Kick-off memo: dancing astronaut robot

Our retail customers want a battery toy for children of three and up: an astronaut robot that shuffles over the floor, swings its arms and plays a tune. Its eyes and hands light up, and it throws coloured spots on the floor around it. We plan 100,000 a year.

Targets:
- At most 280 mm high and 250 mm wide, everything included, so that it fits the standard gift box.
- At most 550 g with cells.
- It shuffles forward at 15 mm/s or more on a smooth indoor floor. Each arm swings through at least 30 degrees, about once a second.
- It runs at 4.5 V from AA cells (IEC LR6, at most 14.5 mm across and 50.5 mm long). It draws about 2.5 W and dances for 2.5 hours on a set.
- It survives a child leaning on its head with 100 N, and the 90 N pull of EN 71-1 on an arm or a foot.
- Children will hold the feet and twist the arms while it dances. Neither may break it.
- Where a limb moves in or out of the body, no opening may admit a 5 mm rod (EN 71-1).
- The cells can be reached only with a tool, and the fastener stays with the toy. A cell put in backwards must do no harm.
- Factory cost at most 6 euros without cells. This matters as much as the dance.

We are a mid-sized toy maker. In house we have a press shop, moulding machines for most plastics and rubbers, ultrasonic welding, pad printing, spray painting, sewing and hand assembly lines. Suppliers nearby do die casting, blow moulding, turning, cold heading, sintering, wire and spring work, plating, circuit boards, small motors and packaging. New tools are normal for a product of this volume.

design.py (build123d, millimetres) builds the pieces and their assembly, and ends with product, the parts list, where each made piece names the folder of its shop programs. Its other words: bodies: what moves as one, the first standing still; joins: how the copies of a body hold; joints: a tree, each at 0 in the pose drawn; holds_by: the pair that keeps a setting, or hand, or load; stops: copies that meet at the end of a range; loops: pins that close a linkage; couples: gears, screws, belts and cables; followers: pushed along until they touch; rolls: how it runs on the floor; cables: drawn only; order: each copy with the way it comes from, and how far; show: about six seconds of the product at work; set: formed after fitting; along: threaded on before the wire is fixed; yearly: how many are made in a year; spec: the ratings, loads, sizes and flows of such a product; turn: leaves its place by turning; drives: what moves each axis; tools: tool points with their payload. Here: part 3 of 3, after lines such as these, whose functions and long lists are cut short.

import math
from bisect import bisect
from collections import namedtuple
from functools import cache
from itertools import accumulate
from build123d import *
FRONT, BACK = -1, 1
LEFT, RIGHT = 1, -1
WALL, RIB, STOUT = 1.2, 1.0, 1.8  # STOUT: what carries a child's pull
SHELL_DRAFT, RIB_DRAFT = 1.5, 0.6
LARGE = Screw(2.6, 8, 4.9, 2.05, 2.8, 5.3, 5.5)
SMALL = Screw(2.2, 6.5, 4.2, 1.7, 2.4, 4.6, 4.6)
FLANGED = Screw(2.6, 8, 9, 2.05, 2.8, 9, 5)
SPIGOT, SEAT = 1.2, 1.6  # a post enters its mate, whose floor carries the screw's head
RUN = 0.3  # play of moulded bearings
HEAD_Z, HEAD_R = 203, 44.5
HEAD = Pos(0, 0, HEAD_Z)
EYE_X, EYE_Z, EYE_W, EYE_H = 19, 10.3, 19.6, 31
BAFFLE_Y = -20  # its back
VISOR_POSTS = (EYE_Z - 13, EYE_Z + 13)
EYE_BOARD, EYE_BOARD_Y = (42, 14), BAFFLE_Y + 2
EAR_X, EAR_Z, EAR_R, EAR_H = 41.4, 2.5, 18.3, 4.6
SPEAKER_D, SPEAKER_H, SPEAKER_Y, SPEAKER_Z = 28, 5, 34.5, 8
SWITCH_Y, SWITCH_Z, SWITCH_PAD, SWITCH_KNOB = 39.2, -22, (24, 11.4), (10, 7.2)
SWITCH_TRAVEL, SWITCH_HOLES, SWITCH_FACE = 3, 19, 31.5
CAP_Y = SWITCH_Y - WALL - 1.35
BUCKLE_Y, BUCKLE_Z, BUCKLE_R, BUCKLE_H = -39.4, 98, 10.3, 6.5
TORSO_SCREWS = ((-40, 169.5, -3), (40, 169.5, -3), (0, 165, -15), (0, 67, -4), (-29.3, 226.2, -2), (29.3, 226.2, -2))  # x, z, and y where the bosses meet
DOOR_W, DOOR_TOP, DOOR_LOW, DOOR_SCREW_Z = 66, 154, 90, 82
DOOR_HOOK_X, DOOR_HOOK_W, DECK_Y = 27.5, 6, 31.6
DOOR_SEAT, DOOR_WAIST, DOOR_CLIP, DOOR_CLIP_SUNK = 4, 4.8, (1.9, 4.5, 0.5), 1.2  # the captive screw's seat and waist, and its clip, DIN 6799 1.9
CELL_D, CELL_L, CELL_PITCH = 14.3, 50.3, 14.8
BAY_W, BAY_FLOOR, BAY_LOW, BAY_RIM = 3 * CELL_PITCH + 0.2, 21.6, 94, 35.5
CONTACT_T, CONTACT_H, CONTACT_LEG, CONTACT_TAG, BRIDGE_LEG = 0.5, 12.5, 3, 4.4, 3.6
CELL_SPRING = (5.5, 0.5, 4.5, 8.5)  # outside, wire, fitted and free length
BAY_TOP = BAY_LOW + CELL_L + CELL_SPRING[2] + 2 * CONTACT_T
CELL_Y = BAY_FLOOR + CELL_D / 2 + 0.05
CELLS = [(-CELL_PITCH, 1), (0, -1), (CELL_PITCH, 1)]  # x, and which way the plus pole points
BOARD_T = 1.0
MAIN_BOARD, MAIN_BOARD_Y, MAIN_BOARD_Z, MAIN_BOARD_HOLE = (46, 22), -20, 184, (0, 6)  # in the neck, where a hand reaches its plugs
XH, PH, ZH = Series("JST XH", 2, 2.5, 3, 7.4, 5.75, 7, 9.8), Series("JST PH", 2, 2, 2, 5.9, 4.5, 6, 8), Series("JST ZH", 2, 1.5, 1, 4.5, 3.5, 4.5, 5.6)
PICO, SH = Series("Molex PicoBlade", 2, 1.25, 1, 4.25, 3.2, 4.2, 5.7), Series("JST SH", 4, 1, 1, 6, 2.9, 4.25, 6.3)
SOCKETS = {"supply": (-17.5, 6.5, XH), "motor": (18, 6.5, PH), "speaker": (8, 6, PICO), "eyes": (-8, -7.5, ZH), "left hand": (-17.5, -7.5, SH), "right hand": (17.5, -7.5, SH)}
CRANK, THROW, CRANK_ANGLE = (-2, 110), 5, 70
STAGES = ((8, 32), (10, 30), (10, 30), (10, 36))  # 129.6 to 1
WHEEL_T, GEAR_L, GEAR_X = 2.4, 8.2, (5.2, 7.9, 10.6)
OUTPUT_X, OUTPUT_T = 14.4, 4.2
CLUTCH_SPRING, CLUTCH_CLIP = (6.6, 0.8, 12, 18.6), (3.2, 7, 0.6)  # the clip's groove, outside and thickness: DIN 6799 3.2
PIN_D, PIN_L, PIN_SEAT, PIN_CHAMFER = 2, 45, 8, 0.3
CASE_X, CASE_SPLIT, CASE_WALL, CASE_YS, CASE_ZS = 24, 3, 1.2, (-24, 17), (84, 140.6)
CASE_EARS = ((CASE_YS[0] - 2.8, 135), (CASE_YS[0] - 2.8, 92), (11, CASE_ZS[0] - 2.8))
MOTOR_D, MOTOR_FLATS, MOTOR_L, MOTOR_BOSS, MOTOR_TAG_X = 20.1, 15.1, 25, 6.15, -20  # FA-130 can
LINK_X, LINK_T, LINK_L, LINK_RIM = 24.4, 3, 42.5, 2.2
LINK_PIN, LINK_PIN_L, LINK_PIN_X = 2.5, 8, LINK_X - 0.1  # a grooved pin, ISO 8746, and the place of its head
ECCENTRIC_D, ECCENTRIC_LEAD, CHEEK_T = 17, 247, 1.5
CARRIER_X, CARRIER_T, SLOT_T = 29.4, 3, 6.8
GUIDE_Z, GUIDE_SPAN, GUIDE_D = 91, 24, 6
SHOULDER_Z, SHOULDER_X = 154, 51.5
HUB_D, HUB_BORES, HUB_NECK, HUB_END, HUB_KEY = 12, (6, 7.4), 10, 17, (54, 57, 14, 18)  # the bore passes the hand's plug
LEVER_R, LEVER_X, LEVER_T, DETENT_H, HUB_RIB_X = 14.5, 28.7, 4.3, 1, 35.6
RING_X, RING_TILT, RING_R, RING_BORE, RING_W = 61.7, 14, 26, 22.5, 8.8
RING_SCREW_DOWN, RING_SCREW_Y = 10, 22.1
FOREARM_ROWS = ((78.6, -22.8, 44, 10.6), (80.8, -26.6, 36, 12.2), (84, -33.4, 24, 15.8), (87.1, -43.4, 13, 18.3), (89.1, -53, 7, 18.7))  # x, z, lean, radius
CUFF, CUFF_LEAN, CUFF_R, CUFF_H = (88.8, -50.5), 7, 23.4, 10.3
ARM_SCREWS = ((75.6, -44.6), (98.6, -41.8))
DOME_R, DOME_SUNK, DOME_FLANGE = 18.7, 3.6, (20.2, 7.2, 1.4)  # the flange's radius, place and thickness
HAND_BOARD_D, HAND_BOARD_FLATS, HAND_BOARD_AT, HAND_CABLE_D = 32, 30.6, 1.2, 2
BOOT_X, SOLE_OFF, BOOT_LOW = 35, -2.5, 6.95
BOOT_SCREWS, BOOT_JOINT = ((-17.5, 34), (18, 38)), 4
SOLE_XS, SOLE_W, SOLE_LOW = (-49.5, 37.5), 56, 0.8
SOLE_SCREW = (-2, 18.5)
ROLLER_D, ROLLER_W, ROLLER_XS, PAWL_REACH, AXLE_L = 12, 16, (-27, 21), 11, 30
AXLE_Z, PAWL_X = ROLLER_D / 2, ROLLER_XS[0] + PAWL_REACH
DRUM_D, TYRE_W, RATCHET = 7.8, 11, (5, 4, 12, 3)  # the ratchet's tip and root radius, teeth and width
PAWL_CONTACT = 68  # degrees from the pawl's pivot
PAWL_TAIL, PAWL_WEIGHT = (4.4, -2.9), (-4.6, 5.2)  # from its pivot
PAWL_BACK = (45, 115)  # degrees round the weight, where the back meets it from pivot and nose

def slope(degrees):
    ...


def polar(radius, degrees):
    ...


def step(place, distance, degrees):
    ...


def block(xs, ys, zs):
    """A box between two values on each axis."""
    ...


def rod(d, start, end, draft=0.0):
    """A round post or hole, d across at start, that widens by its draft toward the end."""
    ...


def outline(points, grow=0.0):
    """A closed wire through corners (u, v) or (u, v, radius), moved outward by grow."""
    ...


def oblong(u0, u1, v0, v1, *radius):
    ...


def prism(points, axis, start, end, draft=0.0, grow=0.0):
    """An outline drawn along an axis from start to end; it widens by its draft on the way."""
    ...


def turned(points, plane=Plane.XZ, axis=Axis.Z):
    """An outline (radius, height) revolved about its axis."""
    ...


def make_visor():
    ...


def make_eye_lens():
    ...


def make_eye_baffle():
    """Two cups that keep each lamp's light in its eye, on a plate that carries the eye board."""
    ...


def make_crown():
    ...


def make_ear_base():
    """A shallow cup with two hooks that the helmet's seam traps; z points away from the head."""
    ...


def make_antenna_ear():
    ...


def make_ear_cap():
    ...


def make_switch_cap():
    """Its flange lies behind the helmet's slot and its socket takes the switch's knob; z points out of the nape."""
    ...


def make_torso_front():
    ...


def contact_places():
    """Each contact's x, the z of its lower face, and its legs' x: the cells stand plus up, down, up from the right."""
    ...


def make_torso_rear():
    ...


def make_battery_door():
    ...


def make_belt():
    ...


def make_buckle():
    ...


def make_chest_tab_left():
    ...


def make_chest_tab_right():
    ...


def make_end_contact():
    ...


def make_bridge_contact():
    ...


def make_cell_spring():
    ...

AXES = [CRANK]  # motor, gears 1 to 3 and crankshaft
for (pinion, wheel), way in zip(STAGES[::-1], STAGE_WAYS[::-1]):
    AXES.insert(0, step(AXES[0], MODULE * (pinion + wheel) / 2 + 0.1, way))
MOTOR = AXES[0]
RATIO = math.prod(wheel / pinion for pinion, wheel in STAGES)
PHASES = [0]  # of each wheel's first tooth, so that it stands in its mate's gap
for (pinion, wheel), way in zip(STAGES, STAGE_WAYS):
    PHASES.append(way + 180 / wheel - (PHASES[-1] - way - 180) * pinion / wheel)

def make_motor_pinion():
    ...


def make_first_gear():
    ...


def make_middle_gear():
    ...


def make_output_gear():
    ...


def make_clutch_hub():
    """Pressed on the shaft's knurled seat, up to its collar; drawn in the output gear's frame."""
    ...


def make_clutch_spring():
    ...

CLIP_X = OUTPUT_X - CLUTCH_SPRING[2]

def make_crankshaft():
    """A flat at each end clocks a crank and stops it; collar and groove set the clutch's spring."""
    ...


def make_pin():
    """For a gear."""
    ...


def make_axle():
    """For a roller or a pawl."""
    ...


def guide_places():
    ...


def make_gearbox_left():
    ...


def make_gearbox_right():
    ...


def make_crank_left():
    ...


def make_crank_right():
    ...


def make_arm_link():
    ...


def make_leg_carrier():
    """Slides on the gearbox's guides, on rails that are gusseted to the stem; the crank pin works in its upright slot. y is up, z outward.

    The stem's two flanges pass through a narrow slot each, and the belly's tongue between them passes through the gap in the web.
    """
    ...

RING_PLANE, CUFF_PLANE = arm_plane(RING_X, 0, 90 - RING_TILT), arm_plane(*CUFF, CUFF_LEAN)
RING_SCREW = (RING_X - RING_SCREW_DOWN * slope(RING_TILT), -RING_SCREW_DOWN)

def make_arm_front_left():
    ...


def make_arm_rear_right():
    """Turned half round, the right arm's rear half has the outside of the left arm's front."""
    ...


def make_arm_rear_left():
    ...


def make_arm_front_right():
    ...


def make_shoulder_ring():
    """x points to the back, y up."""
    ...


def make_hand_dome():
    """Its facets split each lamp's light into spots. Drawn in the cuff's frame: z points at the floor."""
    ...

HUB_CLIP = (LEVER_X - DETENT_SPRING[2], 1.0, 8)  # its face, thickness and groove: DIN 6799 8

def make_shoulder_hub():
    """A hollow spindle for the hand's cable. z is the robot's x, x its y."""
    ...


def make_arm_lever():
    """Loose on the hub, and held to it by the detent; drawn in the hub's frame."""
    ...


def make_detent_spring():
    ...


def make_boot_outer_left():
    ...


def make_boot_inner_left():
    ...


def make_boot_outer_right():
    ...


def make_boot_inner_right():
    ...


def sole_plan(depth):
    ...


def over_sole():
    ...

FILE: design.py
@cache
def make_sole():
    floor = SOLE_LOW + WALL
    upright = lambda xs, ys: prism(oblong(*xs, *ys), "z", BOOT_LOW, SOLE_LOW, RIB_DRAFT)
    spans = [(ROLLER_XS[0] - 8, PAWL_X + 4), (ROLLER_XS[1] - 8, ROLLER_XS[1] + 8)]
    ribs = [upright(xs, (way * (ROLLER_W / 2 + RUN), way * (ROLLER_W / 2 + RUN + WALL))) for way in (1, -1) for xs in spans]  # bearings of the axles
    stops = [upright((x0 + 4, x1 - 2), (way * (AXLE_L / 2 + RUN), way * (AXLE_L / 2 + RUN + RIB))) for way in (1, -1) for x0, x1 in spans]  # they keep the axles in
    bosses = [rod(SMALL.well + 2.4, (SOLE_SCREW[0], way * SOLE_SCREW[1], BOOT_LOW + 0.14), (SOLE_SCREW[0], way * SOLE_SCREW[1], SOLE_LOW), RIB_DRAFT) for way in (1, -1)]
    with BuildPart() as sole:
        add(sole_plan(0))
        fillet(sole.edges().group_by(Axis.Z)[0], 1.5)
        add(sole_plan(WALL).cut(*ribs, *stops, *bosses), mode=Mode.SUBTRACT)
        add(over_sole(), mode=Mode.SUBTRACT)
        for x in (*ROLLER_XS, PAWL_X):
            add(prism(oblong(x - 1.06, x + 1.06, AXLE_Z - 1.02, BOOT_LOW + 1), "y", -AXLE_L / 2, AXLE_L / 2), mode=Mode.SUBTRACT)
        for x in ROLLER_XS:
            add(prism(oblong(x - 5.8, x + 5.8, -ROLLER_W / 2 - 0.2, ROLLER_W / 2 + 0.2), "z", 0, floor + 0.5), mode=Mode.SUBTRACT)
        for way in (1, -1):
            at = lambda z: (SOLE_SCREW[0], way * SOLE_SCREW[1], z)
            add([rod(SMALL.clear, at(0), at(BOOT_LOW + 1)), rod(SMALL.well, at(BOOT_LOW - SEAT), at(0), 1)], mode=Mode.SUBTRACT)
    return sole.part


@cache
def make_ratchet_roller():
    """Drum for the tyre and ratchet wheel in one."""
    tip, root, count, wide = RATCHET
    with BuildPart() as roller:
        corners = [polar(r, 360 * k / count + turn) for k in range(count) for r, turn in ((root, 0), (tip, 0), (tip, 4))]
        add(prism(corners, "z", -ROLLER_W / 2, wide - ROLLER_W / 2, -0.8))
        start, r = wide - ROLLER_W / 2, DRUM_D / 2 - TYRE_W * slope(1)
        bead = [(r, start + TYRE_W), (r + 0.2, start + TYRE_W + 0.5), (r + 0.2, ROLLER_W / 2 - 0.8), (r - 0.2, ROLLER_W / 2)]  # keeps the tyre on
        add(turned([(0, start), (DRUM_D / 2, start), *bead, (0, ROLLER_W / 2)]))
        add([rod(PIN_D + 0.12, (0, 0, 0), (0, 0, end), RIB_DRAFT) for end in (-ROLLER_W / 2, ROLLER_W / 2)], mode=Mode.SUBTRACT)
    return roller.part


@cache
def make_tyre():
    start, bore = RATCHET[3] - ROLLER_W / 2, 0.97 * DRUM_D / 2
    with BuildPart() as tyre:  # stretched on the drum
        add(turned([(bore, start), (ROLLER_D / 2, start, 0.8), (ROLLER_D / 2, start + TYRE_W, 0.8), (bore - TYRE_W * slope(1), start + TYRE_W)]))
    return tyre.part


@cache
def make_free_roller():
    r, h = ROLLER_D / 2, ROLLER_W / 2
    with BuildPart() as roller:
        with BuildSketch(Plane.XZ):
            add(Face(outline([(1.06, 0), (1.15, h), (2.3, h), (2.45, 0.8), (4.35, 0.8), (4.5, h), (r - 0.1, h), (r, 0)])))
            mirror(about=Plane.XZ)
        revolve(axis=Axis.Z)
    return roller.part


@cache
def make_pawl():
    """Its weight drops it on the ratchet, so that the foot rolls forward only; its tail meets the sole before it can flip over. x points to the heel, y up."""
    _, root, _, wide = RATCHET
    nose = step((-PAWL_REACH, 0), root + 0.12, PAWL_CONTACT)
    back = [step(PAWL_WEIGHT, 1.9, way) for way in PAWL_BACK]  # it arches over the weight and props the nose
    with BuildPart() as pawl:
        with BuildSketch(Plane.XY.offset(-ROLLER_W / 2)):
            Circle(2.4)
            Polygon((-1, -0.6), (1.5, 1.7), *back, step(nose, 1.7, PAWL_CONTACT - 4), nose, step(nose, 3.6, PAWL_CONTACT - 68), align=None)
            Polygon((-1, -1.9), PAWL_TAIL, step(PAWL_TAIL, 1.1, 60), (1.4, 1.2), align=None)
            with Locations(PAWL_WEIGHT):
                Circle(2)
        extrude(amount=wide - 0.4)
        add([rod(d, (*at, wide - 0.4 - ROLLER_W / 2), (*at, end), -RIB_DRAFT) for d, at, end in ((4.8, (0, 0), ROLLER_W / 2), (3.8, PAWL_WEIGHT, ROLLER_W / 2 - 0.5))])
        add([rod(PIN_D + 0.12, (0, 0, 0), (0, 0, end), RIB_DRAFT) for end in (-ROLLER_W / 2, ROLLER_W / 2)], mode=Mode.SUBTRACT)
    return pawl.part


# ---------------------------------------------------------------- circuit boards
EYE_PADS = {1: (-8.5, -4), -1: (-5.5, -4)}  # plus and minus


def bare_board(shape, hole=None):
    with BuildPart() as board:
        extrude(shape, amount=BOARD_T, dir=(0, 0, 1))
        if hole:
            with Locations(hole):
                Cylinder(SMALL.clear / 2, 10, mode=Mode.SUBTRACT)
    return board.part


def panel(width, height):
    return Face(outline(oblong(-width / 2, width / 2, -height / 2, height / 2, 1)))


def make_main_board():
    return bare_board(panel(*MAIN_BOARD), MAIN_BOARD_HOLE)


def make_eye_board():
    return bare_board(panel(*EYE_BOARD), (0, 0))


def make_hand_board():
    with BuildSketch() as disc:
        Circle(HAND_BOARD_D / 2)
        Rectangle(HAND_BOARD_FLATS, HAND_BOARD_D + 1, mode=Mode.INTERSECT)
    return bare_board(disc.face())


# ---------------------------------------------------------------- bought parts
def pan_screw(d, length, head, height, point):
    with BuildPart() as screw:
        add(turned([(0, -length), (0.1 * d if point else 0.38 * d, -length), (d / 2, -length + (point or 0.3)), (d / 2, 0), (head / 2, 0), (head / 2, 0.55 * height), (0.33 * head, height), (0, height)]))
        with BuildSketch(Plane.XY.offset(height)):
            Rectangle(d, 0.22 * d)
            Rectangle(0.22 * d, d)
        extrude(amount=-0.55 * height, mode=Mode.SUBTRACT)
    return screw.part


def tapping_screw(screw):
    return pan_screw(screw.d, screw.length, screw.head, 0.83 * screw.d, 0.8 * screw.d)


def make_flanged_screw():
    with BuildPart() as screw:
        add(pan_screw(FLANGED.d, FLANGED.length, LARGE.head, 2.2, 0.8))
        add(rod(FLANGED.head, (0, 0, 0), (0, 0, 0.6)))
    return screw.part


def make_door_screw():
    with BuildPart() as screw:
        add(pan_screw(2.5, 8, 5, 2.1, 0))
        add(turned(oblong(DOOR_CLIP[0] / 2, 2, -DOOR_WAIST, 0)), mode=Mode.SUBTRACT)
    return screw.part


def make_link_pin():
    r = LINK_PIN / 2
    return turned([(0, -1.7), (2.3, -1.7, 2), (2.3, 0), (r, 0), (r, LINK_PIN_L - 0.4), (r - 0.3, LINK_PIN_L), (0, LINK_PIN_L)])


def make_door_insert():
    with BuildPart() as insert:
        with BuildSketch():
            Circle(1.75)
            Circle(1.25, mode=Mode.SUBTRACT)
        extrude(amount=-4)
    return insert.part


def e_clip(groove_d, outside, thickness):
    with BuildPart() as clip:
        with BuildSketch():
            Circle(outside / 2)
            Circle(groove_d / 2, mode=Mode.SUBTRACT)
            Polygon((0, -0.4 * groove_d), (outside, -0.55 * groove_d), (outside, 0.55 * groove_d), (0, 0.4 * groove_d), align=None, mode=Mode.SUBTRACT)
        extrude(amount=thickness)
    return clip.part


def make_cell():
    r = CELL_D / 2
    return turned([(0, 0), (r - 0.4, 0), (r, 0.5), (r, 48.6), (r - 0.4, 49.1), (2.55, 49.1), (2.55, CELL_L), (0, CELL_L)])


def make_motor():
    with BuildPart() as can:
        with BuildSketch():
            Circle(MOTOR_D / 2)
            Rectangle(MOTOR_FLATS, MOTOR_D, mode=Mode.INTERSECT)
        extrude(amount=-MOTOR_L)
        add([rod(MOTOR_BOSS, (0, 0, 0), (0, 0, 1.7)), rod(10, (0, 0, -MOTOR_L), (0, 0, -MOTOR_L - 2))])
        add([block((-7, -6.6), (way * 2.2, way * 3.8), (-MOTOR_L, -MOTOR_L - 3)) for way in (1, -1)])  # solder tags
        add(rod(PIN_D + 0.04, (0, 0, 2), (0, 0, -MOTOR_L - 1)), mode=Mode.SUBTRACT)
    return can.part


def make_motor_shaft():
    return rod(PIN_D, (0, 0, -MOTOR_L - 0.9), (0, 0, 9.5))


def make_speaker():
    r = SPEAKER_D / 2
    return turned([(0, -SPEAKER_H), (7, -SPEAKER_H), (7, -2.8), (r, -2), (r, 0), (r - 1.4, 0), (5, -1.2), (0, -0.6)])


def make_switch():
    with BuildPart() as switch:
        add([block((-11.6, 11.6), (-2.9, 2.9), (-0.5, 0)), block((-6, 6), (-2.9, 2.9), (-5.5, 0))])
        add([block((x - 0.6, x + 0.6), (-0.2, 0.2), (-8, -5.5)) for x in (-3, 0, 3)])
        add([rod(SMALL.clear, (hand * SWITCH_HOLES / 2, 0, -1), (hand * SWITCH_HOLES / 2, 0, 1)) for hand in (LEFT, RIGHT)], mode=Mode.SUBTRACT)
        reach = SWITCH_TRAVEL / 2 + 0.02
        add([block((-1.5 - reach, 1.5 + reach), (-1.55, 1.55), (-1, 0)), block((-3.5 - reach, 3.5 + reach), (-2.2, 2.2), (-3, -0.5))], mode=Mode.SUBTRACT)
    return switch.part


def make_switch_slider():
    with BuildPart() as slider:
        add([block((-3.5, 3.5), (-2.15, 2.15), (-3, -0.5)), block((-1.5, 1.5), (-1.5, 1.5), (-0.5, 4.4))])
    return slider.part


def plug_nose(series, top, tight=0.0):
    """The part of a plug that enters its header, with the key that stops it going in the wrong way round."""
    x, y = (series.length - tight) / 2 - 0.5, series.width / 2 - 0.5
    return block((-x, x), (-y, y), (1.2, top)) + block((-0.5, 0.5), (0, y + 0.5), (1.2, top))


def header(series):
    with BuildPart() as housing:
        Box(series.length, series.width, series.height, align=(Align.CENTER, Align.CENTER, Align.MIN))
        add(plug_nose(series, series.mated, 0.04), mode=Mode.SUBTRACT)
    return housing.part


def plug(series):
    with BuildPart() as housing:
        add(plug_nose(series, series.mated))
        with Locations((0, 0, series.height + 0.1)):
            Box(series.length - 1, series.width - 0.1, series.mated - series.height - 0.1, align=(Align.CENTER, Align.CENTER, Align.MIN))
    return housing.part


# ---------------------------------------------------------------- where everything stands
HANDS = {LEFT: "left", RIGHT: "right"}
ON_X = Plane.YZ.location


def on_x(x, place, turn=0, hand=LEFT):
    """A piece whose z runs along the robot's x, outward on the given hand; turn is counted from the back, upward."""
    return Pos(x, *place) * (ON_X * Rot(0, 0, turn) if hand == LEFT else Rot(0, 0, 180) * ON_X * Rot(0, 0, 180 - turn))


def on_y(x, y, z, side=BACK):
    """A piece whose z points to the back or the front."""
    return Pos(x, y, z) * Rot(-90 * side, 0, 0)


def crank_angle(hand):
    return CRANK_ANGLE + (0 if hand == LEFT else 180)


def linkage(angle):
    """The eccentric's centre, and the lever's angle, at an angle of the crank."""
    eccentric = step(CRANK, THROW, angle + ECCENTRIC_LEAD)
    dy, dz = eccentric[0], eccentric[1] - SHOULDER_Z
    reach = math.hypot(dy, dz)
    return eccentric, math.degrees(math.atan2(dz, dy) + math.acos((reach**2 + LEVER_R**2 - LINK_L**2) / (2 * reach * LEVER_R)))


ECCENTRIC = {hand: linkage(crank_angle(hand))[0] for hand in HANDS}
LEVER = {hand: linkage(crank_angle(hand))[1] for hand in HANDS}
LEVER_ENDS = [f(linkage(angle)[1] for angle in range(360)) for f in (min, max)]
LEVER_PIN = {hand: step((0, SHOULDER_Z), LEVER_R, LEVER[hand]) for hand in HANDS}
CRANK_PIN = {hand: step(CRANK, THROW, crank_angle(hand)) for hand in HANDS}
STRIDE = {hand: CRANK_PIN[hand][0] - CRANK[0] for hand in HANDS}
ARM = {hand: Pos(0, 0, SHOULDER_Z) * Rot(LEVER[hand], 0, 0) * Rot(0, 0, 0 if hand == LEFT else 180) for hand in HANDS}
BOOT = {hand: Pos(hand * BOOT_X, STRIDE[hand], 0) * Rot(0, 0, 90) for hand in HANDS}
SOLE = {hand: BOOT[hand] * Pos(0, hand * SOLE_OFF, 0) for hand in HANDS}
EAR = {hand: HEAD * on_x(hand * EAR_X, (0, EAR_Z), 0, hand) for hand in HANDS}
MAIN_BOARD_AT = Plane((0, MAIN_BOARD_Y, MAIN_BOARD_Z), x_dir=(-1, 0, 0), z_dir=(0, 1, 0)).location


def in_sole(hand, x, turn=0):
    return SOLE[hand] * Pos(x, 0, AXLE_Z) * Rot(90, 0, 0) * Rot(0, 0, turn)


def minus_end(x, way, inward):
    """So far along a cell from the contact at its minus pole."""
    return Pos(x, CELL_Y, BAY_LOW + CONTACT_T if way > 0 else BAY_TOP - CONTACT_T) * Rot(0 if way > 0 else 180, 0, 0) * Pos(0, 0, inward)


def link_at(hand):
    (y0, z0), (y1, z1) = ECCENTRIC[hand], LEVER_PIN[hand]
    return on_x(hand * (LINK_X + 0.15 + LINK_T / 2) - LINK_T / 2, ECCENTRIC[hand], math.degrees(math.atan2(z1 - z0, y1 - y0)))


def socket_at(name):
    return MAIN_BOARD_AT * Pos(*SOCKETS[name][:2], BOARD_T)


if __name__ == "__main__":
    large, small, flanged, pin = tapping_screw(LARGE), tapping_screw(SMALL), make_flanged_screw(), make_pin()
    cell, cell_spring, detent_spring, hand_board = make_cell(), make_cell_spring(), make_detent_spring(), make_hand_board()
    hand_header, hand_plug, hub_clip, link_pin = header(SH), plug(SH), e_clip(HUB_CLIP[2], 16, HUB_CLIP[1]), make_link_pin()
    head_of = SPIGOT + SEAT
    assembly = Compound(children=[
        Pos() * make_torso_front(),  # Torso front-1
        Pos() * make_torso_rear(),  # Torso rear-1
        *[on_y(x, joint + head_of, z) * large for x, z, joint in TORSO_SCREWS],  # Torso screw
        Pos() * make_battery_door(),  # Battery door-1
        on_y(0, DECK_Y + DOOR_SEAT, DOOR_SCREW_Z) * make_door_screw(),  # Door screw-1
        on_y(0, DECK_Y + DOOR_CLIP_SUNK, DOOR_SCREW_Z, FRONT) * e_clip(*DOOR_CLIP),  # Door clip-1
        on_y(0, DECK_Y, DOOR_SCREW_Z) * make_door_insert(),  # Door insert-1
        Pos() * make_belt(),  # Belt-1
        on_y(0, BUCKLE_Y, BUCKLE_Z, FRONT) * make_buckle(),  # Buckle-1
        Pos() * make_chest_tab_left(),  # Chest tab left-1
        Pos() * make_chest_tab_right(),  # Chest tab right-1
        *[Pos(x, BAY_FLOOR, z) * make_end_contact() for x, z, _ in contact_places()[:2]],  # End contact
        *[Pos(x, BAY_FLOOR, z) * make_bridge_contact() for x, z, _ in contact_places()[2:]],  # Bridge contact
        *[minus_end(x, way, 0) * cell_spring for x, way in CELLS],  # Cell spring
        *[minus_end(x, way, CELL_SPRING[2]) * cell for x, way in CELLS],  # Cell
        MAIN_BOARD_AT * make_main_board(),  # Main board-1
        MAIN_BOARD_AT * Pos(*MAIN_BOARD_HOLE, BOARD_T) * small,  # Board screw-1
        socket_at("supply") * header(XH),  # Supply socket-1
        socket_at("supply") * plug(XH),  # Supply plug-1

        socket_at("motor") * header(PH),  # Motor socket-1
        socket_at("motor") * plug(PH),  # Motor plug-1
        socket_at("speaker") * header(PICO),  # Speaker socket-1
        socket_at("speaker") * plug(PICO),  # Speaker plug-1
        socket_at("eyes") * header(ZH),  # Eyes socket-1
        socket_at("eyes") * plug(ZH),  # Eyes plug-1
        *[socket_at(f"{side} hand") * hand_header for side in HANDS.values()],  # Hand socket
        *[socket_at(f"{side} hand") * hand_plug for side in HANDS.values()],  # Hand plug
        HEAD * make_visor(),  # Visor-1
        HEAD * make_eye_lens(),  # Eye lens-1
        HEAD * make_eye_baffle(),  # Eye baffle-1
        *[HEAD * on_y(0, BAFFLE_Y, z) * large for z in VISOR_POSTS],  # Baffle screw
        HEAD * on_y(0, EYE_BOARD_Y + BOARD_T, EYE_Z, FRONT) * make_eye_board(),  # Eye board-1
        HEAD * on_y(0, EYE_BOARD_Y + BOARD_T, EYE_Z) * small,  # Board screw-2
        HEAD * make_crown(),  # Crown-1
        EAR[LEFT] * make_antenna_ear(),  # Antenna ear-1
        HEAD * on_x(-EAR_X, (0, EAR_Z), 180, RIGHT) * make_ear_base(),  # Ear base-1
        *[EAR[hand] * Pos(0, 0, EAR_H) * make_ear_cap() for hand in HANDS],  # Ear cap
        *[EAR[hand] * Pos(0, 0, EAR_H - SEAT) * Rot(180, 0, 0) * small for hand in HANDS],  # Ear screw
        HEAD * on_y(0, SPEAKER_Y, SPEAKER_Z) * make_speaker(),  # Speaker-1
        HEAD * on_y(0, SWITCH_FACE, SWITCH_Z) * make_switch(),  # Switch-1
        HEAD * on_y(-SWITCH_TRAVEL / 2, SWITCH_FACE, SWITCH_Z) * make_switch_slider(),  # Switch slider-1
        HEAD * on_y(-SWITCH_TRAVEL / 2, CAP_Y, SWITCH_Z) * make_switch_cap(),  # Switch cap-1
        *[HEAD * on_y(hand * SWITCH_HOLES / 2, SWITCH_FACE - 0.5, SWITCH_Z, FRONT) * small for hand in HANDS],  # Switch screw
        Pos() * make_gearbox_left(),  # Gearbox left-1
        Pos() * make_gearbox_right(),  # Gearbox right-1
        *[on_x(CASE_SPLIT + head_of, ear) * large for ear in CASE_EARS],  # Gearbox screw
        on_x(CASE_SPLIT, MOTOR) * make_motor(),  # Motor-1
        on_x(CASE_SPLIT, MOTOR) * make_motor_shaft(),  # Motor shaft-1
        on_x(GEAR_X[0] - 0.3, MOTOR, PHASES[0]) * make_motor_pinion(),  # Motor pinion-1
        *[on_x(0, place) * pin for place in AXES[1:4]],  # Pin
        on_x(GEAR_X[0], AXES[1], PHASES[1]) * make_first_gear(),  # First gear-1
        *[on_x(GEAR_X[k], AXES[k + 1], PHASES[k + 1]) * make_middle_gear() for k in (1, 2)],  # Middle gear
        on_x(OUTPUT_X, CRANK, PHASES[4]) * make_output_gear(),  # Output gear-1
        on_x(OUTPUT_X, CRANK, PHASES[4]) * make_clutch_hub(),  # Clutch hub-1
        on_x(CLIP_X, CRANK) * make_clutch_spring(),  # Clutch spring-1
        on_x(CLIP_X - CLUTCH_CLIP[2], CRANK) * e_clip(*CLUTCH_CLIP),  # Clutch clip-1
        on_x(0, CRANK, CRANK_ANGLE) * make_crankshaft(),  # Crankshaft-1
        on_x(LINK_X, CRANK, crank_angle(LEFT)) * make_crank_left(),  # Crank left-1
        on_x(-LINK_X, CRANK, crank_angle(RIGHT), RIGHT) * make_crank_right(),  # Crank right-1
        *[link_at(hand) * make_arm_link() for hand in HANDS],  # Arm link
        *[Pos(hand * CARRIER_X, CRANK_PIN[hand][0], 0) * Rot(0, 0, 90 - 90 * hand) * ON_X * make_leg_carrier() for hand in HANDS],  # Leg carrier
        *[on_x(hand * (CARRIER_X + CARRIER_T + RUN), place, 0, hand) * flanged for hand in HANDS for place in guide_places()],  # Guide screw
        *[on_x(hand * (CARRIER_X + SLOT_T + RUN), CRANK_PIN[hand], 0, hand) * flanged for hand in HANDS],  # Crank screw
        ARM[LEFT] * make_arm_front_left(),  # Arm front left-1
        ARM[LEFT] * make_arm_rear_left(),  # Arm rear left-1
        ARM[RIGHT] * make_arm_front_right(),  # Arm front right-1
        ARM[RIGHT] * make_arm_rear_right(),  # Arm rear right-1
        *[ARM[hand] * on_y(x, hand * head_of, z, hand) * small for hand in HANDS for x, z in ARM_SCREWS],  # Arm screw
        *[ARM[hand] * RING_PLANE.location * Rot(0, 90 - 90 * hand, 0) * make_shoulder_ring() for hand in HANDS],  # Shoulder ring
        *[ARM[hand] * on_y(RING_SCREW[0], hand * RING_SCREW_Y, RING_SCREW[1], hand) * small for hand in HANDS],  # Ring screw
        *[ARM[hand] * CUFF_PLANE.location * make_hand_dome() for hand in HANDS],  # Hand dome
        *[ARM[hand] * CUFF_PLANE.location * Pos(0, 0, HAND_BOARD_AT) * hand_board for hand in HANDS],  # Hand board
        *[ARM[hand] * ON_X * make_shoulder_hub() for hand in HANDS],  # Shoulder hub
        *[ARM[hand] * ON_X * Rot(0, 0, 90 - 90 * hand) * make_arm_lever() for hand in HANDS],  # Arm lever
        *[on_x(hand * LINK_PIN_X, LEVER_PIN[hand], 0, hand) * link_pin for hand in HANDS],  # Link pin
        *[ARM[hand] * ON_X * Pos(0, 0, HUB_CLIP[0]) * detent_spring for hand in HANDS],  # Detent spring
        *[ARM[hand] * ON_X * Pos(0, 0, HUB_CLIP[0] - HUB_CLIP[1]) * hub_clip for hand in HANDS],  # Hub clip
        BOOT[LEFT] * make_boot_outer_left(),  # Boot outer left-1
        BOOT[LEFT] * make_boot_inner_left(),  # Boot inner left-1
        BOOT[RIGHT] * make_boot_outer_right(),  # Boot outer right-1
        BOOT[RIGHT] * make_boot_inner_right(),  # Boot inner right-1
        *[BOOT[hand] * on_y(x, hand * (BOOT_JOINT + head_of), z, hand) * large for hand in HANDS for x, z in BOOT_SCREWS],  # Boot screw
        *[SOLE[hand] * make_sole() for hand in HANDS],  # Sole
        *[SOLE[hand] * Pos(SOLE_SCREW[0], way * SOLE_SCREW[1], BOOT_LOW - SEAT) * Rot(180, 0, 0) * small for hand in HANDS for way in (1, -1)],  # Sole screw
        *[in_sole(hand, x) * make_axle() for hand in HANDS for x in (*ROLLER_XS, PAWL_X)],  # Axle
        *[in_sole(hand, ROLLER_XS[0], PAWL_CONTACT + 2) * make_ratchet_roller() for hand in HANDS],  # Ratchet roller
        *[in_sole(hand, ROLLER_XS[0]) * make_tyre() for hand in HANDS],  # Tyre
        *[in_sole(hand, ROLLER_XS[1]) * make_free_roller() for hand in HANDS],  # Free roller
        *[in_sole(hand, PAWL_X) * make_pawl() for hand in HANDS],  # Pawl
    ])


# ---------------------------------------------------------------- the product
WHITE, GREEN, NAVY, NATURAL = "#e4ebe6 plastic", "#3f9f75 plastic", "#232838 plastic", "#f1efe6 plastic"
POM = "acetal (POM)"
MADE = {
    ("ABS", WHITE): ["Torso front", "Torso rear", "Battery door"],
    ("ABS", GREEN): ["Belt", "Buckle", "Chest tab left", "Chest tab right", "Crown", "Ear cap", "Switch cap", "Shoulder ring", "Sole"],
    ("ABS", NAVY): ["Arm front left", "Arm rear left", "Arm front right", "Arm rear right", "Boot outer left", "Boot inner left", "Boot outer right", "Boot inner right"],
    ("PP", NAVY): ["Ear base", "Antenna ear"],
    ("PC", "#08080b plastic"): ["Visor"],
    ("PS", "#1432f0 plastic"): ["Eye lens"],
    ("PC", "clear"): ["Hand dome"],
    ("ABS", "black plastic"): ["Eye baffle"],
    (POM, NATURAL): ["Motor pinion", "First gear", "Middle gear", "Output gear", "Crank left", "Crank right", "Shoulder hub", "Ratchet roller", "Free roller"],
    ("PA6", NATURAL): ["Gearbox left", "Gearbox right", "Clutch hub", "Arm link", "Arm lever", "Pawl"],
    ("PA6-GF30", "#22583f plastic"): ["Leg carrier"],
    ("TPE", "dark grey rubber"): ["Tyre"],
    ("cold-heading steel C10C", "nickel"): ["Crankshaft", "Pin", "Axle"],
    ("steel DC01", "nickel"): ["End contact", "Bridge contact"],
    ("spring steel", "nickel"): ["Cell spring"],
    ("spring steel", "steel"): ["Clutch spring", "Detent spring"],
    ("FR4", "green"): ["Main board", "Eye board", "Hand board"],
}
TAPPING = {LARGE: ["Torso screw", "Baffle screw", "Gearbox screw", "Boot screw"], SMALL: ["Board screw", "Switch screw", "Ear screw", "Arm screw", "Ring screw", "Sole screw"]}
MOTOR_NAME, SWITCH_NAME = "DC motor, 130 size, 3-6 V, 8000 rpm, 0.3 A, knurled shaft", "slide switch SPDT 3 A 30 V, holes 19 apart"
WASHER_HEAD = {"bought": "washer-head tapping screw 2.6x8, head 9", "material": "steel", "finish": "zinc steel", "grams": 0.7,
               "threads": [{"male": True, "d": FLANGED.d, "pitch": -1.17, "from": [0, 0, 0], "to": [0, 0, -FLANGED.length]}]}
PLUGGED = {"Supply": XH, "Motor": PH, "Speaker": PICO, "Eyes": ZH, "Hand": SH}
MATED = [(f"{name} plug-{n}", f"{name} socket-{n}") for name in PLUGGED for n in ((1, 2) if name == "Hand" else (1,))]
X, Y, Z = [1, 0, 0], [0, 1, 0], [0, 0, 1]
PAWL_LIFT = round(math.degrees(math.asin((AXLE_Z - SOLE_LOW - WALL) / math.hypot(*PAWL_TAIL)) + math.atan2(PAWL_TAIL[1], PAWL_TAIL[0])), 1)


def point(place, *at):
    return [round(v, 2) for v in (place * Pos(*at)).position]


def copies(name, *numbers):
    return [f"{name}-{n}" for n in numbers]


def limb(hand):
    """Bodies, joints, loops, joins and order of assembly of one side."""
    side, n, out = HANDS[hand], 1 if hand == LEFT else 2, [hand, 0, 0]
    inward, two = [-hand, 0, 0], (2 * n - 1, 2 * n)
    front, rear, outer, inner = (f"{part} {side}-1" for part in ("Arm front", "Arm rear", "Boot outer", "Boot inner"))
    one = lambda name: f"{name}-{n}"
    pins = copies("Axle", 3 * n - 2, 3 * n - 1, 3 * n)
    way = lambda place, *v: list(Vector(point(place, *v)) - Vector(point(place, 0, 0, 0)))
    back, ring_way = way(ARM[hand], 0, hand, 0), way(ARM[hand] * RING_PLANE.location, 0, 0, -1)
    axle = lambda x: point(in_sole(hand, x), 0, 0, 0)
    hinge = lambda name, on, at, **more: {"name": f"{side} {name}", "type": "hinge", "on": on, "moves": f"{side} {name}", "at": at, "axis": X, **more}
    leg = f"{side} leg"
    return {
        "bodies": {
            f"{side} arm": [front, rear, *copies("Arm screw", *two), *map(one, ("Shoulder ring", "Ring screw", "Hand dome", "Hand board", "Shoulder hub", "Arm lever", "Link pin", "Detent spring", "Hub clip"))],
            f"{side} link": [one("Arm link")],
            leg: [one("Leg carrier"), outer, inner, one("Sole"), *copies("Boot screw", *two), *copies("Sole screw", *two), *pins],
            f"{side} ratchet roller": [one("Ratchet roller"), one("Tyre")],
            f"{side} free roller": [one("Free roller")],
            f"{side} pawl": [one("Pawl")],
        },
        "joints": [
            {"name": f"{side} shoulder", "type": "hinge", "on": "frame", "moves": f"{side} arm", "at": [hand * SHOULDER_X, 0, SHOULDER_Z], "axis": X, "range": [round(end - LEVER[hand] + spare, 1) for end, spare in zip(LEVER_ENDS, (-0.2, 0.2))]},
            hinge("link", "crank", [hand * (LINK_X + LINK_T / 2), *ECCENTRIC[hand]]),
            {"name": leg, "type": "slide", "on": "frame", "moves": leg, "at": [hand * (CARRIER_X + CARRIER_T / 2), CRANK[0], GUIDE_Z], "axis": Y, "range": [round(way * (THROW + 0.05) - STRIDE[hand], 2) for way in (-1, 1)]},
            hinge("ratchet roller", leg, axle(ROLLER_XS[0])),
            hinge("free roller", leg, axle(ROLLER_XS[1])),
            hinge("pawl", leg, axle(PAWL_X), range=[-PAWL_LIFT, 2]),
        ],
        "loops": [
            {"between": [f"{side} link", f"{side} arm"], "at": [hand * (LINK_X + LINK_T / 2), *LEVER_PIN[hand]], "axis": X},
            {"between": [leg, "crank"], "type": "slot", "along": Z, "at": [hand * (CARRIER_X + CARRIER_T / 2), *CRANK_PIN[hand]], "axis": X},
        ],
        "stops": [{"joint": f"{side} pawl", "at": -PAWL_LIFT, "between": [one("Pawl"), one("Sole")]}],
        "tools": [{"on": one("Hand dome"), "at": point(ARM[hand] * CUFF_PLANE.location, 0, 0, CUFF_H + DOME_R - DOME_SUNK), "payload_kg": 0}],  # the hands carry nothing
        "followers": [{"joint": f"{side} pawl", "between": [one("Pawl"), one("Ratchet roller")], "toward": 1}],
        "joins": [
            [f"Crank {side}-1", "Crankshaft-1", "press"], [one("Link pin"), one("Arm lever"), "press"], [f"Chest tab {side}-1", "Torso front-1", "glue"],
            [one("Tyre"), one("Ratchet roller"), "press"],  # stretched 3 % over the drum's bead
        ],
        "leg order": [
            {"put": [one("Arm link")], "from": out, "travel": 12},
            {"put": [f"Crank {side}-1"], "from": out, "travel": 12},
            {"group": leg, "steps": [
                {"put": [outer]},
                {"put": [one("Leg carrier")], "from": inward, "travel": 30},
                {"put": [inner], "from": inward, "travel": 30},
                {"put": copies("Boot screw", *two), "from": inward, "travel": 35},
                {"group": f"{side} sole", "steps": [
                    {"put": [one("Sole")]},
                    {"group": f"{side} front axle", "steps": [{"put": [one("Ratchet roller")]}, {"put": [one("Tyre")], "from": X, "travel": 20}, {"put": [pins[0]], "from": X, "travel": 45}]},
                    {"put": [f"@{side} front axle"], "from": Z, "travel": 30},
                    {"group": f"{side} rear axle", "steps": [{"put": [one("Free roller")]}, {"put": [pins[1]], "from": X, "travel": 45}]},
                    {"put": [f"@{side} rear axle"], "from": Z, "travel": 30},
                    {"group": f"{side} pawl", "steps": [{"put": [one("Pawl")]}, {"put": [pins[2]], "from": X, "travel": 45}]},
                    {"put": [f"@{side} pawl"], "from": Z, "travel": 30}]},
                {"put": [f"@{side} sole"], "from": [0, 0, -1], "travel": 30},
                {"put": copies("Sole screw", *two), "from": [0, 0, -1], "travel": 15}]},
            {"put": [f"@{leg}"], "from": out, "travel": 15},
            {"put": [*copies("Guide screw", *two), one("Crank screw")], "from": out, "travel": 15},
        ],
        "arm order": [
            {"group": f"{side} arm", "steps": [
                {"put": [front]},
                # The hand board comes with its lead and plug, which are passed through the hub first
                {"put": [one("Shoulder hub"), one("Hand board"), one("Hand dome")], "from": back, "travel": 40},
                {"put": [rear], "from": back, "travel": 40},
                {"put": copies("Arm screw", *two), "from": back, "travel": 30},
                {"put": [one("Shoulder ring")], "from": ring_way, "travel": 55},
                {"put": [one("Ring screw")], "from": back, "travel": 15},
                {"put": [one("Arm lever")], "from": inward, "travel": 25},
                {"put": [one("Detent spring")], "from": inward, "travel": 20},
                {"put": [one("Hub clip")], "from": [-v * hand for v in back], "travel": 16}]},
            {"put": [f"@{side} arm"], "from": Y, "travel": 40},  # into the front shell's half bearings
            {"put": [one("Hand plug")], "from": Y, "travel": 20},
        ],
    }


LIMBS = [limb(hand) for hand in HANDS]


def both(key):
    return [item for side in LIMBS for item in side[key]]


def wire(colour, *through, d):
    """A lead through points on the frame, or (body, point)."""
    return {"d": d, "finish": f"{colour} plastic", "through": [list(p) if isinstance(p[0], str) else ["frame", list(p)] for p in through]}


def plug_end(name, pole=0, out=0):
    series = SOCKETS[name][2]
    return point(socket_at(name), pole * series.pitch / 2, 0, series.mated + out)


def hand_cable(hand):
    """Four cores from the main board, in a loop of slack, through the hub and down the arm."""
    name, arm = f"{HANDS[hand]} hand", lambda x, z: (f"{HANDS[hand]} arm", point(ARM[hand], x, 0, z))
    return wire("grey", plug_end(name), plug_end(name, out=4), (hand * 14.5, -3.5, 173.5), (hand * 9.5, -1.5, 167), (hand * 7.5, -0.5, 160), (hand * 11, 0, 155), arm(HUB_END, 0), arm(28, 0), arm(40, 0), arm(52, 0), arm(59, 0),
                arm(64.5, -3), arm(67.5, -10.5), arm(73, -16.8), *(arm(x, z) for x, z, *_ in FOREARM_ROWS[:4]), (f"{HANDS[hand]} arm", point(ARM[hand] * CUFF_PLANE.location, 0, 0, HAND_BOARD_AT)), d=HAND_CABLE_D)


def slack(y, hand):
    """An arch of spare lead in the helmet, toward the given hand. It lets the rear shell lie open beside the front one while its plugs are put in."""
    return [(hand * x, y, HEAD_Z + z) for x, z in (polar(SLACK_R, 200 - 44 * k) for k in range(6))]


SWITCH_PIN_Y, TAG_Y, NAPE_Z = SWITCH_FACE - 8, BAY_FLOOR - SEAT - 1.5, HEAD_Z + SWITCH_Z
SLACK_R, POWER_D, LAMP_D = 24, 1.3, 0.9  # leads of 24 and 28 AWG

# Supply: three AA cells give one rail of 4.5 V; the toy draws 0.55 A, and 1.8 A for a moment as the motor starts. The slide switch, 3 A, breaks the plus lead and is the only stop; plug J1, 3 A.
# Main board: Q3, 4.1 A, which blocks a reversed supply, and a resettable fuse that holds 0.75 A and trips at 1.5 A feed the rail.
# Motor 0.3 A, 1.5 A stalled: transistor Q1, 8 A, and diode D1, plug J2, 2 A. Speaker 8 ohm, 0.5 W at most: the chip's push-pull pair, with no direct current, plug J3, 1 A.
# Eyes 2 x 12 mA: straight from the rail, plug J4. Hands 3 x 10 mA each: the chip's red, green and blue outputs, plugs J5 and J6. There are no sensors, brakes or encoders.
CABLES = [
    wire("red", (CELL_PITCH, TAG_Y, BAY_TOP), (13, 15.5, 154), (9, 15, 163), (6, 16, 173), (2, 19, NAPE_Z - 1.5), (0, SWITCH_PIN_Y, NAPE_Z), d=POWER_D),
    wire("red", (-3, SWITCH_PIN_Y, NAPE_Z), (-4, 18, NAPE_Z), (-14, 8, 185), *slack(5, LEFT), plug_end("supply", -1, 5), plug_end("supply", -1), d=POWER_D),
    wire("black", *((-CELL_PITCH, TAG_Y, z) for z in (BAY_LOW + CONTACT_T, 104, 120, 136)), (-14, 17.5, 143.5), (-12, 13, 152), (-12, 11, 168), (-17, 5, 183), *slack(3, LEFT), plug_end("supply", 1, 5), plug_end("supply", 1), d=POWER_D),
    *(wire(colour, (CASE_SPLIT - MOTOR_L - 3, MOTOR[0] - 6.8, MOTOR[1] + 3 * way), (-29 + way, MOTOR[0] - 6.8, MOTOR[1] + 3 * way + 2), (-30 + way, -18, 138), (-27 + way, -16, 150), (-25 + way, -12, 165), (-25 + way, -6, 178), (-22 + way, -3, 187),
           plug_end("motor", -way, 4), plug_end("motor", -way), d=POWER_D) for colour, way in (("black", 1), ("red", -1))),
    *(wire(colour, (3 * way, SPEAKER_Y - 2.4, HEAD_Z + SPEAKER_Z - 10), (3 * way + 2, 26, 199), (14, 19 + way, 192), *slack(14 + way, RIGHT), (-15, 11 + way, 191), (-9 + way, 2, 190), plug_end("speaker", -way, 5), plug_end("speaker", -way), d=LAMP_D)
      for colour, way in (("yellow", 1), ("white", -1))),
    *(wire(colour, plug_end("eyes", way), plug_end("eyes", way, 4), (7 - way, -5, 181), (3 - way, -4, 192), (-4 - way, -4, 203), *((EYE_PADS[way][0], y, HEAD_Z + EYE_Z + EYE_PADS[way][1] - sag) for y, sag in ((-7, 1), (EYE_BOARD_Y + BOARD_T, 0))), d=LAMP_D)
      for colour, way in (("blue", 1), ("black", -1))),
    *(hand_cable(hand) for hand in HANDS),
]
FROM_FRONT, FROM_BACK, FROM_LEFT = {"from": [0, -1, 0]}, {"from": Y}, {"from": X}

product = {
    "name": "Dancing astronaut robot with lights",
    "yearly": 100000,
    "pieces": {
        **{name: {"folder": name.lower().replace(" ", "_"), "material": material, "finish": finish, **({"set": True} if name.endswith("contact") else {})} for (material, finish), names in MADE.items() for name in names},
        **{name: {"bought": f"TAPPING {screw.d}x{screw.length}"} for screw, names in TAPPING.items() for name in names},
        "Guide screw": WASHER_HEAD,
        "Crank screw": WASHER_HEAD,
        "Door screw": {"bought": "captive pan head screw M2.5x8, shank waisted to 1.9", "material": "steel", "finish": "zinc steel", "grams": 0.45,
                       "threads": [{"male": True, "d": 2.5, "pitch": 0.45, "from": [0, 0, -DOOR_WAIST], "to": [0, 0, -8]}]},
        "Door clip": {"bought": f"DIN6799 {DOOR_CLIP[0]}"},
        "Door insert": {"bought": "INSERT M2.5x4"},
        "Clutch clip": {"bought": f"DIN6799 {CLUTCH_CLIP[0]}"},
        "Hub clip": {"bought": "DIN6799 8"},
        "Link pin": {"bought": f"round-head grooved pin ISO 8746, {LINK_PIN}x{LINK_PIN_L}", "material": "steel", "finish": "zinc steel", "grams": 0.45},
        "Cell": {"bought": "CELL AA", "grams": 23},
        "Motor": {"bought": MOTOR_NAME, "material": "steel", "finish": "zinc steel", "grams": 16},
        "Motor shaft": {"bought": MOTOR_NAME, "material": "steel", "finish": "steel", "grams": 0.9},
        "Speaker": {"bought": "speaker 28 mm, 8 ohm, 1 W", "material": "steel", "finish": "black plastic", "grams": 6},
        "Switch": {"bought": SWITCH_NAME, "material": "steel", "finish": "nickel", "grams": 1.2},
        "Switch slider": {"bought": SWITCH_NAME, "material": "PA6", "finish": "black plastic", "grams": 0.1},
        **{f"{name} {part}": {"bought": f"{series.name} {sold_as}, {series.ways} ways, {series.amps} A", "material": "PA6", "finish": NATURAL, "grams": round(0.08 * series.pitch, 2)}
           for name, series in PLUGGED.items() for part, sold_as in (("socket", "header"), ("plug", "crimp housing"))},
    },
    "bodies": {
        "frame": ["Torso front-1", "Torso rear-1"],
        "crank": ["Crankshaft-1", "Output gear-1", "Clutch hub-1", "Clutch spring-1", "Clutch clip-1", "Crank left-1", "Crank right-1", *copies("Crank screw", 1, 2)],
        "rotor": ["Motor shaft-1", "Motor pinion-1"],
        "gear 1": ["First gear-1"],
        "gear 2": ["Middle gear-1"],
        "gear 3": ["Middle gear-2"],
        "switch": ["Switch slider-1", "Switch cap-1"],
        **{name: members for side in LIMBS for name, members in side["bodies"].items()},
    },
    "joins": [
        ["Motor pinion-1", "Motor shaft-1", "press"], ["Clutch hub-1", "Crankshaft-1", "press"],
        ["Door insert-1", "Torso rear-1", "press"],  # melted in over its knurl
        ["Belt-1", "Torso front-1", "glue"], ["Buckle-1", "Torso front-1", "glue"], ["Speaker-1", "Torso rear-1", "glue"],
        *([contact, "Torso rear-1", "stake"] for contact in (*copies("End contact", 1, 2), *copies("Bridge contact", 1, 2))),
        ["Cell spring-1", "End contact-2", "solder"], ["Cell spring-2", "Bridge contact-1", "solder"], ["Cell spring-3", "Bridge contact-2", "solder"],
        *([socket, "Main board-1", "solder"] for _, socket in MATED),
        *([*mates, "press"] for mates in MATED),  # held by its friction lock
        *both("joins"),
    ],
    "joints": [
        *({"name": name, "type": "hinge", "on": "frame", "moves": name, "at": [x, *place], "axis": X} for name, x, place in zip(("rotor", "gear 1", "gear 2", "gear 3", "crank"), (CASE_SPLIT, *GEAR_X, 0), AXES)),
        *both("joints"),
        {"name": "switch", "type": "slide", "on": "frame", "moves": "switch", "at": [0, SWITCH_FACE, NAPE_Z], "axis": X, "range": [0, SWITCH_TRAVEL], "holds_by": ["Switch slider-1", "Switch-1"]},
    ],
    "loops": both("loops"),
    "stops": both("stops"),
    "tools": both("tools"),
    "followers": both("followers"),
    "couples": [{"follows": follows, "drive": drive, "ratio": -wheel / pinion, "between": between} for (pinion, wheel), follows, drive, between in zip(
        STAGES, ("rotor", "gear 1", "gear 2", "gear 3"), ("gear 1", "gear 2", "gear 3", "crank"),
        (["Motor pinion-1", "First gear-1"], ["First gear-1", "Middle gear-1"], ["Middle gear-1", "Middle gear-2"], ["Middle gear-2", "Output gear-1"]))][::-1],
    # 1 mN m at 8000 rpm through 129.6 to 1, at 65 % efficiency, against 0.035 N m for legs and arms; the greased clutch caps the peak
    "drives": [{"joint": "crank", "by": ["Motor-1", "Motor shaft-1"], "rated": 0.08, "peak": 0.15, "speed": round(8000 * 6 / RATIO)}],
    "rolls": {"along": [0, -1, 0], "wheels": [[f"{HANDS[hand]} {joint}", f"{wheel}-{n}"] for hand, n in ((LEFT, 1), (RIGHT, 2)) for joint, wheel in (("ratchet roller", "Tyre"), ("free roller", "Free roller"))]},
    "cables": CABLES,
    # The front shell lies face down in a nest that also carries the arms, and takes everything from behind; the rear shell is wired on its own, plugged in, and closed last
    "order": [
        {"put": ["Torso front-1"]},
        {"put": ["Belt-1", "Chest tab left-1", "Chest tab right-1"], **FROM_FRONT, "travel": 50},
        {"put": ["Buckle-1"], **FROM_FRONT, "travel": 15},
        {"put": ["Visor-1"], **FROM_FRONT, "travel": 30},
        {"put": ["Eye lens-1"], **FROM_BACK, "travel": 45},
        {"put": ["Eye baffle-1"], **FROM_BACK, "travel": 45},
        {"put": copies("Baffle screw", 1, 2), **FROM_BACK, "travel": 35},
        {"put": ["Eye board-1"], **FROM_BACK, "travel": 35},
        {"group": "main board", "steps": [{"put": ["Main board-1"]}, {"put": [socket for _, socket in MATED], **FROM_BACK, "travel": 8}]},
        {"put": ["@main board"], **FROM_BACK, "travel": 35},
        {"put": [*copies("Board screw", 1, 2), "Eyes plug-1"], **FROM_BACK, "travel": 35},
        *both("arm order"),
        {"group": "drive", "steps": [
            {"put": ["Gearbox right-1"]},
            {"group": "motor", "steps": [{"put": ["Motor-1", "Motor shaft-1"]}, {"put": ["Motor pinion-1"], **FROM_LEFT, "travel": 12}]},
            {"put": ["@motor"], **FROM_LEFT, "travel": 35},
            {"put": copies("Pin", 1, 2, 3), **FROM_LEFT, "travel": 50},
            *({"put": [gear], **FROM_LEFT, "travel": 25} for gear in ("First gear-1", *copies("Middle gear", 1, 2))),
            {"group": "crankshaft", "steps": [
                {"put": ["Crankshaft-1"]},
                *({"put": [piece], "from": [-1, 0, 0], "travel": 52} for piece in ("Clutch hub-1", "Output gear-1", "Clutch spring-1")),
                {"put": ["Clutch clip-1"], **FROM_FRONT, "travel": 8}]},
            {"put": ["@crankshaft"], **FROM_LEFT, "travel": 55},
            {"put": ["Gearbox left-1"], **FROM_LEFT, "travel": 30},
            {"put": copies("Gearbox screw", 1, 2, 3), **FROM_LEFT, "travel": 32},
            *both("leg order")]},
        {"put": ["@drive"], **FROM_BACK, "travel": 70},
        *({"put": [f"Link pin-{n}"], "from": [-hand, 0, 0], "travel": 12} for n, hand in ((1, LEFT), (2, RIGHT))),
        {"put": ["Motor plug-1"], **FROM_BACK, "travel": 20},
        {"put": ["Crown-1"], **FROM_BACK, "travel": 30},
        *(step for ear, n, hand in (("Antenna ear-1", 1, LEFT), ("Ear base-1", 2, RIGHT)) for step in (
            {"group": ear, "steps": [{"put": [ear]}, {"put": [f"Ear cap-{n}"], "from": [hand, 0, 0], "travel": 10}, {"put": [f"Ear screw-{n}"], "from": [-hand, 0, 0], "travel": 15}]},
            {"put": [f"@{ear}"], **FROM_BACK, "travel": 30})),
        {"group": "back", "steps": [
            {"put": ["Torso rear-1"]},
            {"put": ["Door insert-1"], **FROM_BACK, "travel": 20},
            {"put": ["End contact-1"], **FROM_BACK, "travel": 30},
            *(step for contact, spring, way in (("End contact-2", "Cell spring-1", 1), ("Bridge contact-1", "Cell spring-2", -1), ("Bridge contact-2", "Cell spring-3", 1)) for step in (
                {"group": contact, "steps": [{"put": [contact]}, {"put": [spring], "from": [0, 0, way], "travel": 8}]}, {"put": [f"@{contact}"], **FROM_BACK, "travel": 30})),
            {"put": ["Speaker-1", "Switch cap-1"], **FROM_FRONT, "travel": 50},
            {"put": ["Switch-1", "Switch slider-1"], **FROM_FRONT, "travel": 45},
            {"put": copies("Switch screw", 1, 2), **FROM_FRONT, "travel": 45}]},
        {"put": ["Supply plug-1", "Speaker plug-1"], **FROM_BACK, "travel": 20},
        {"put": ["@back"], **FROM_BACK, "travel": 70},
        {"put": copies("Torso screw", *range(1, len(TORSO_SCREWS) + 1)), **FROM_BACK, "travel": 65},
        {"put": copies("Cell", 1, 2, 3), **FROM_BACK, "travel": 30},
        {"group": "door", "steps": [
            {"put": ["Battery door-1"]},
            {"put": ["Door screw-1"], **FROM_BACK, "travel": 12},
            {"put": ["Door clip-1"], "path": [[0, -DOOR_CLIP_SUNK, 0], [-8, 0, 0]]}]},
        {"put": ["@door"], "turn": {"at": [0, DECK_Y + 10.5, DOOR_TOP], "axis": X, "angle": 18}, **FROM_BACK, "travel": 25},
    ],
    "show": [
        {"light": True, "seconds": 0.3},
        {"move": {"crank": 6 * 360, "roll": round(6 * 6 * math.pi * ROLLER_D / RATCHET[2])}, "seconds": 5.8, "steady": True},
        {"move": {"switch": SWITCH_TRAVEL}, "seconds": 0.2},
        {"light": False, "seconds": 0.2},
    ],
    "spec": {"grams": 420, "size": [226, None, 250], "volts": 4.5, "watts": 2.5, "run_hours": 2.5,
             "work": [{"drive": "crank", "by": "motor", "out": out, "travel": travel, "newtons": force, "rated": 80} for out, travel, force in (("left leg", 2 * THROW, 4), ("left shoulder", 40, 20))],
             # A child leans on the head with 100 N, and pulls at an arm or a foot with the 90 N of EN 71-1.
             "loads": [{"on": "Torso front-1", "newtons": 100, "way": [0, 0, -1], "at": [0, -20, HEAD_Z + 39.5]}, {"on": "Arm front left-1", "newtons": 90, "way": X, "at": [RING_X + 14, -3, SHOULDER_Z]},
                       *({"on": "Sole-1", "newtons": 90, "way": way, "at": [BOOT_X, STRIDE[LEFT] + CRANK[0], BOOT_LOW]} for way in (X, Y))]},
}
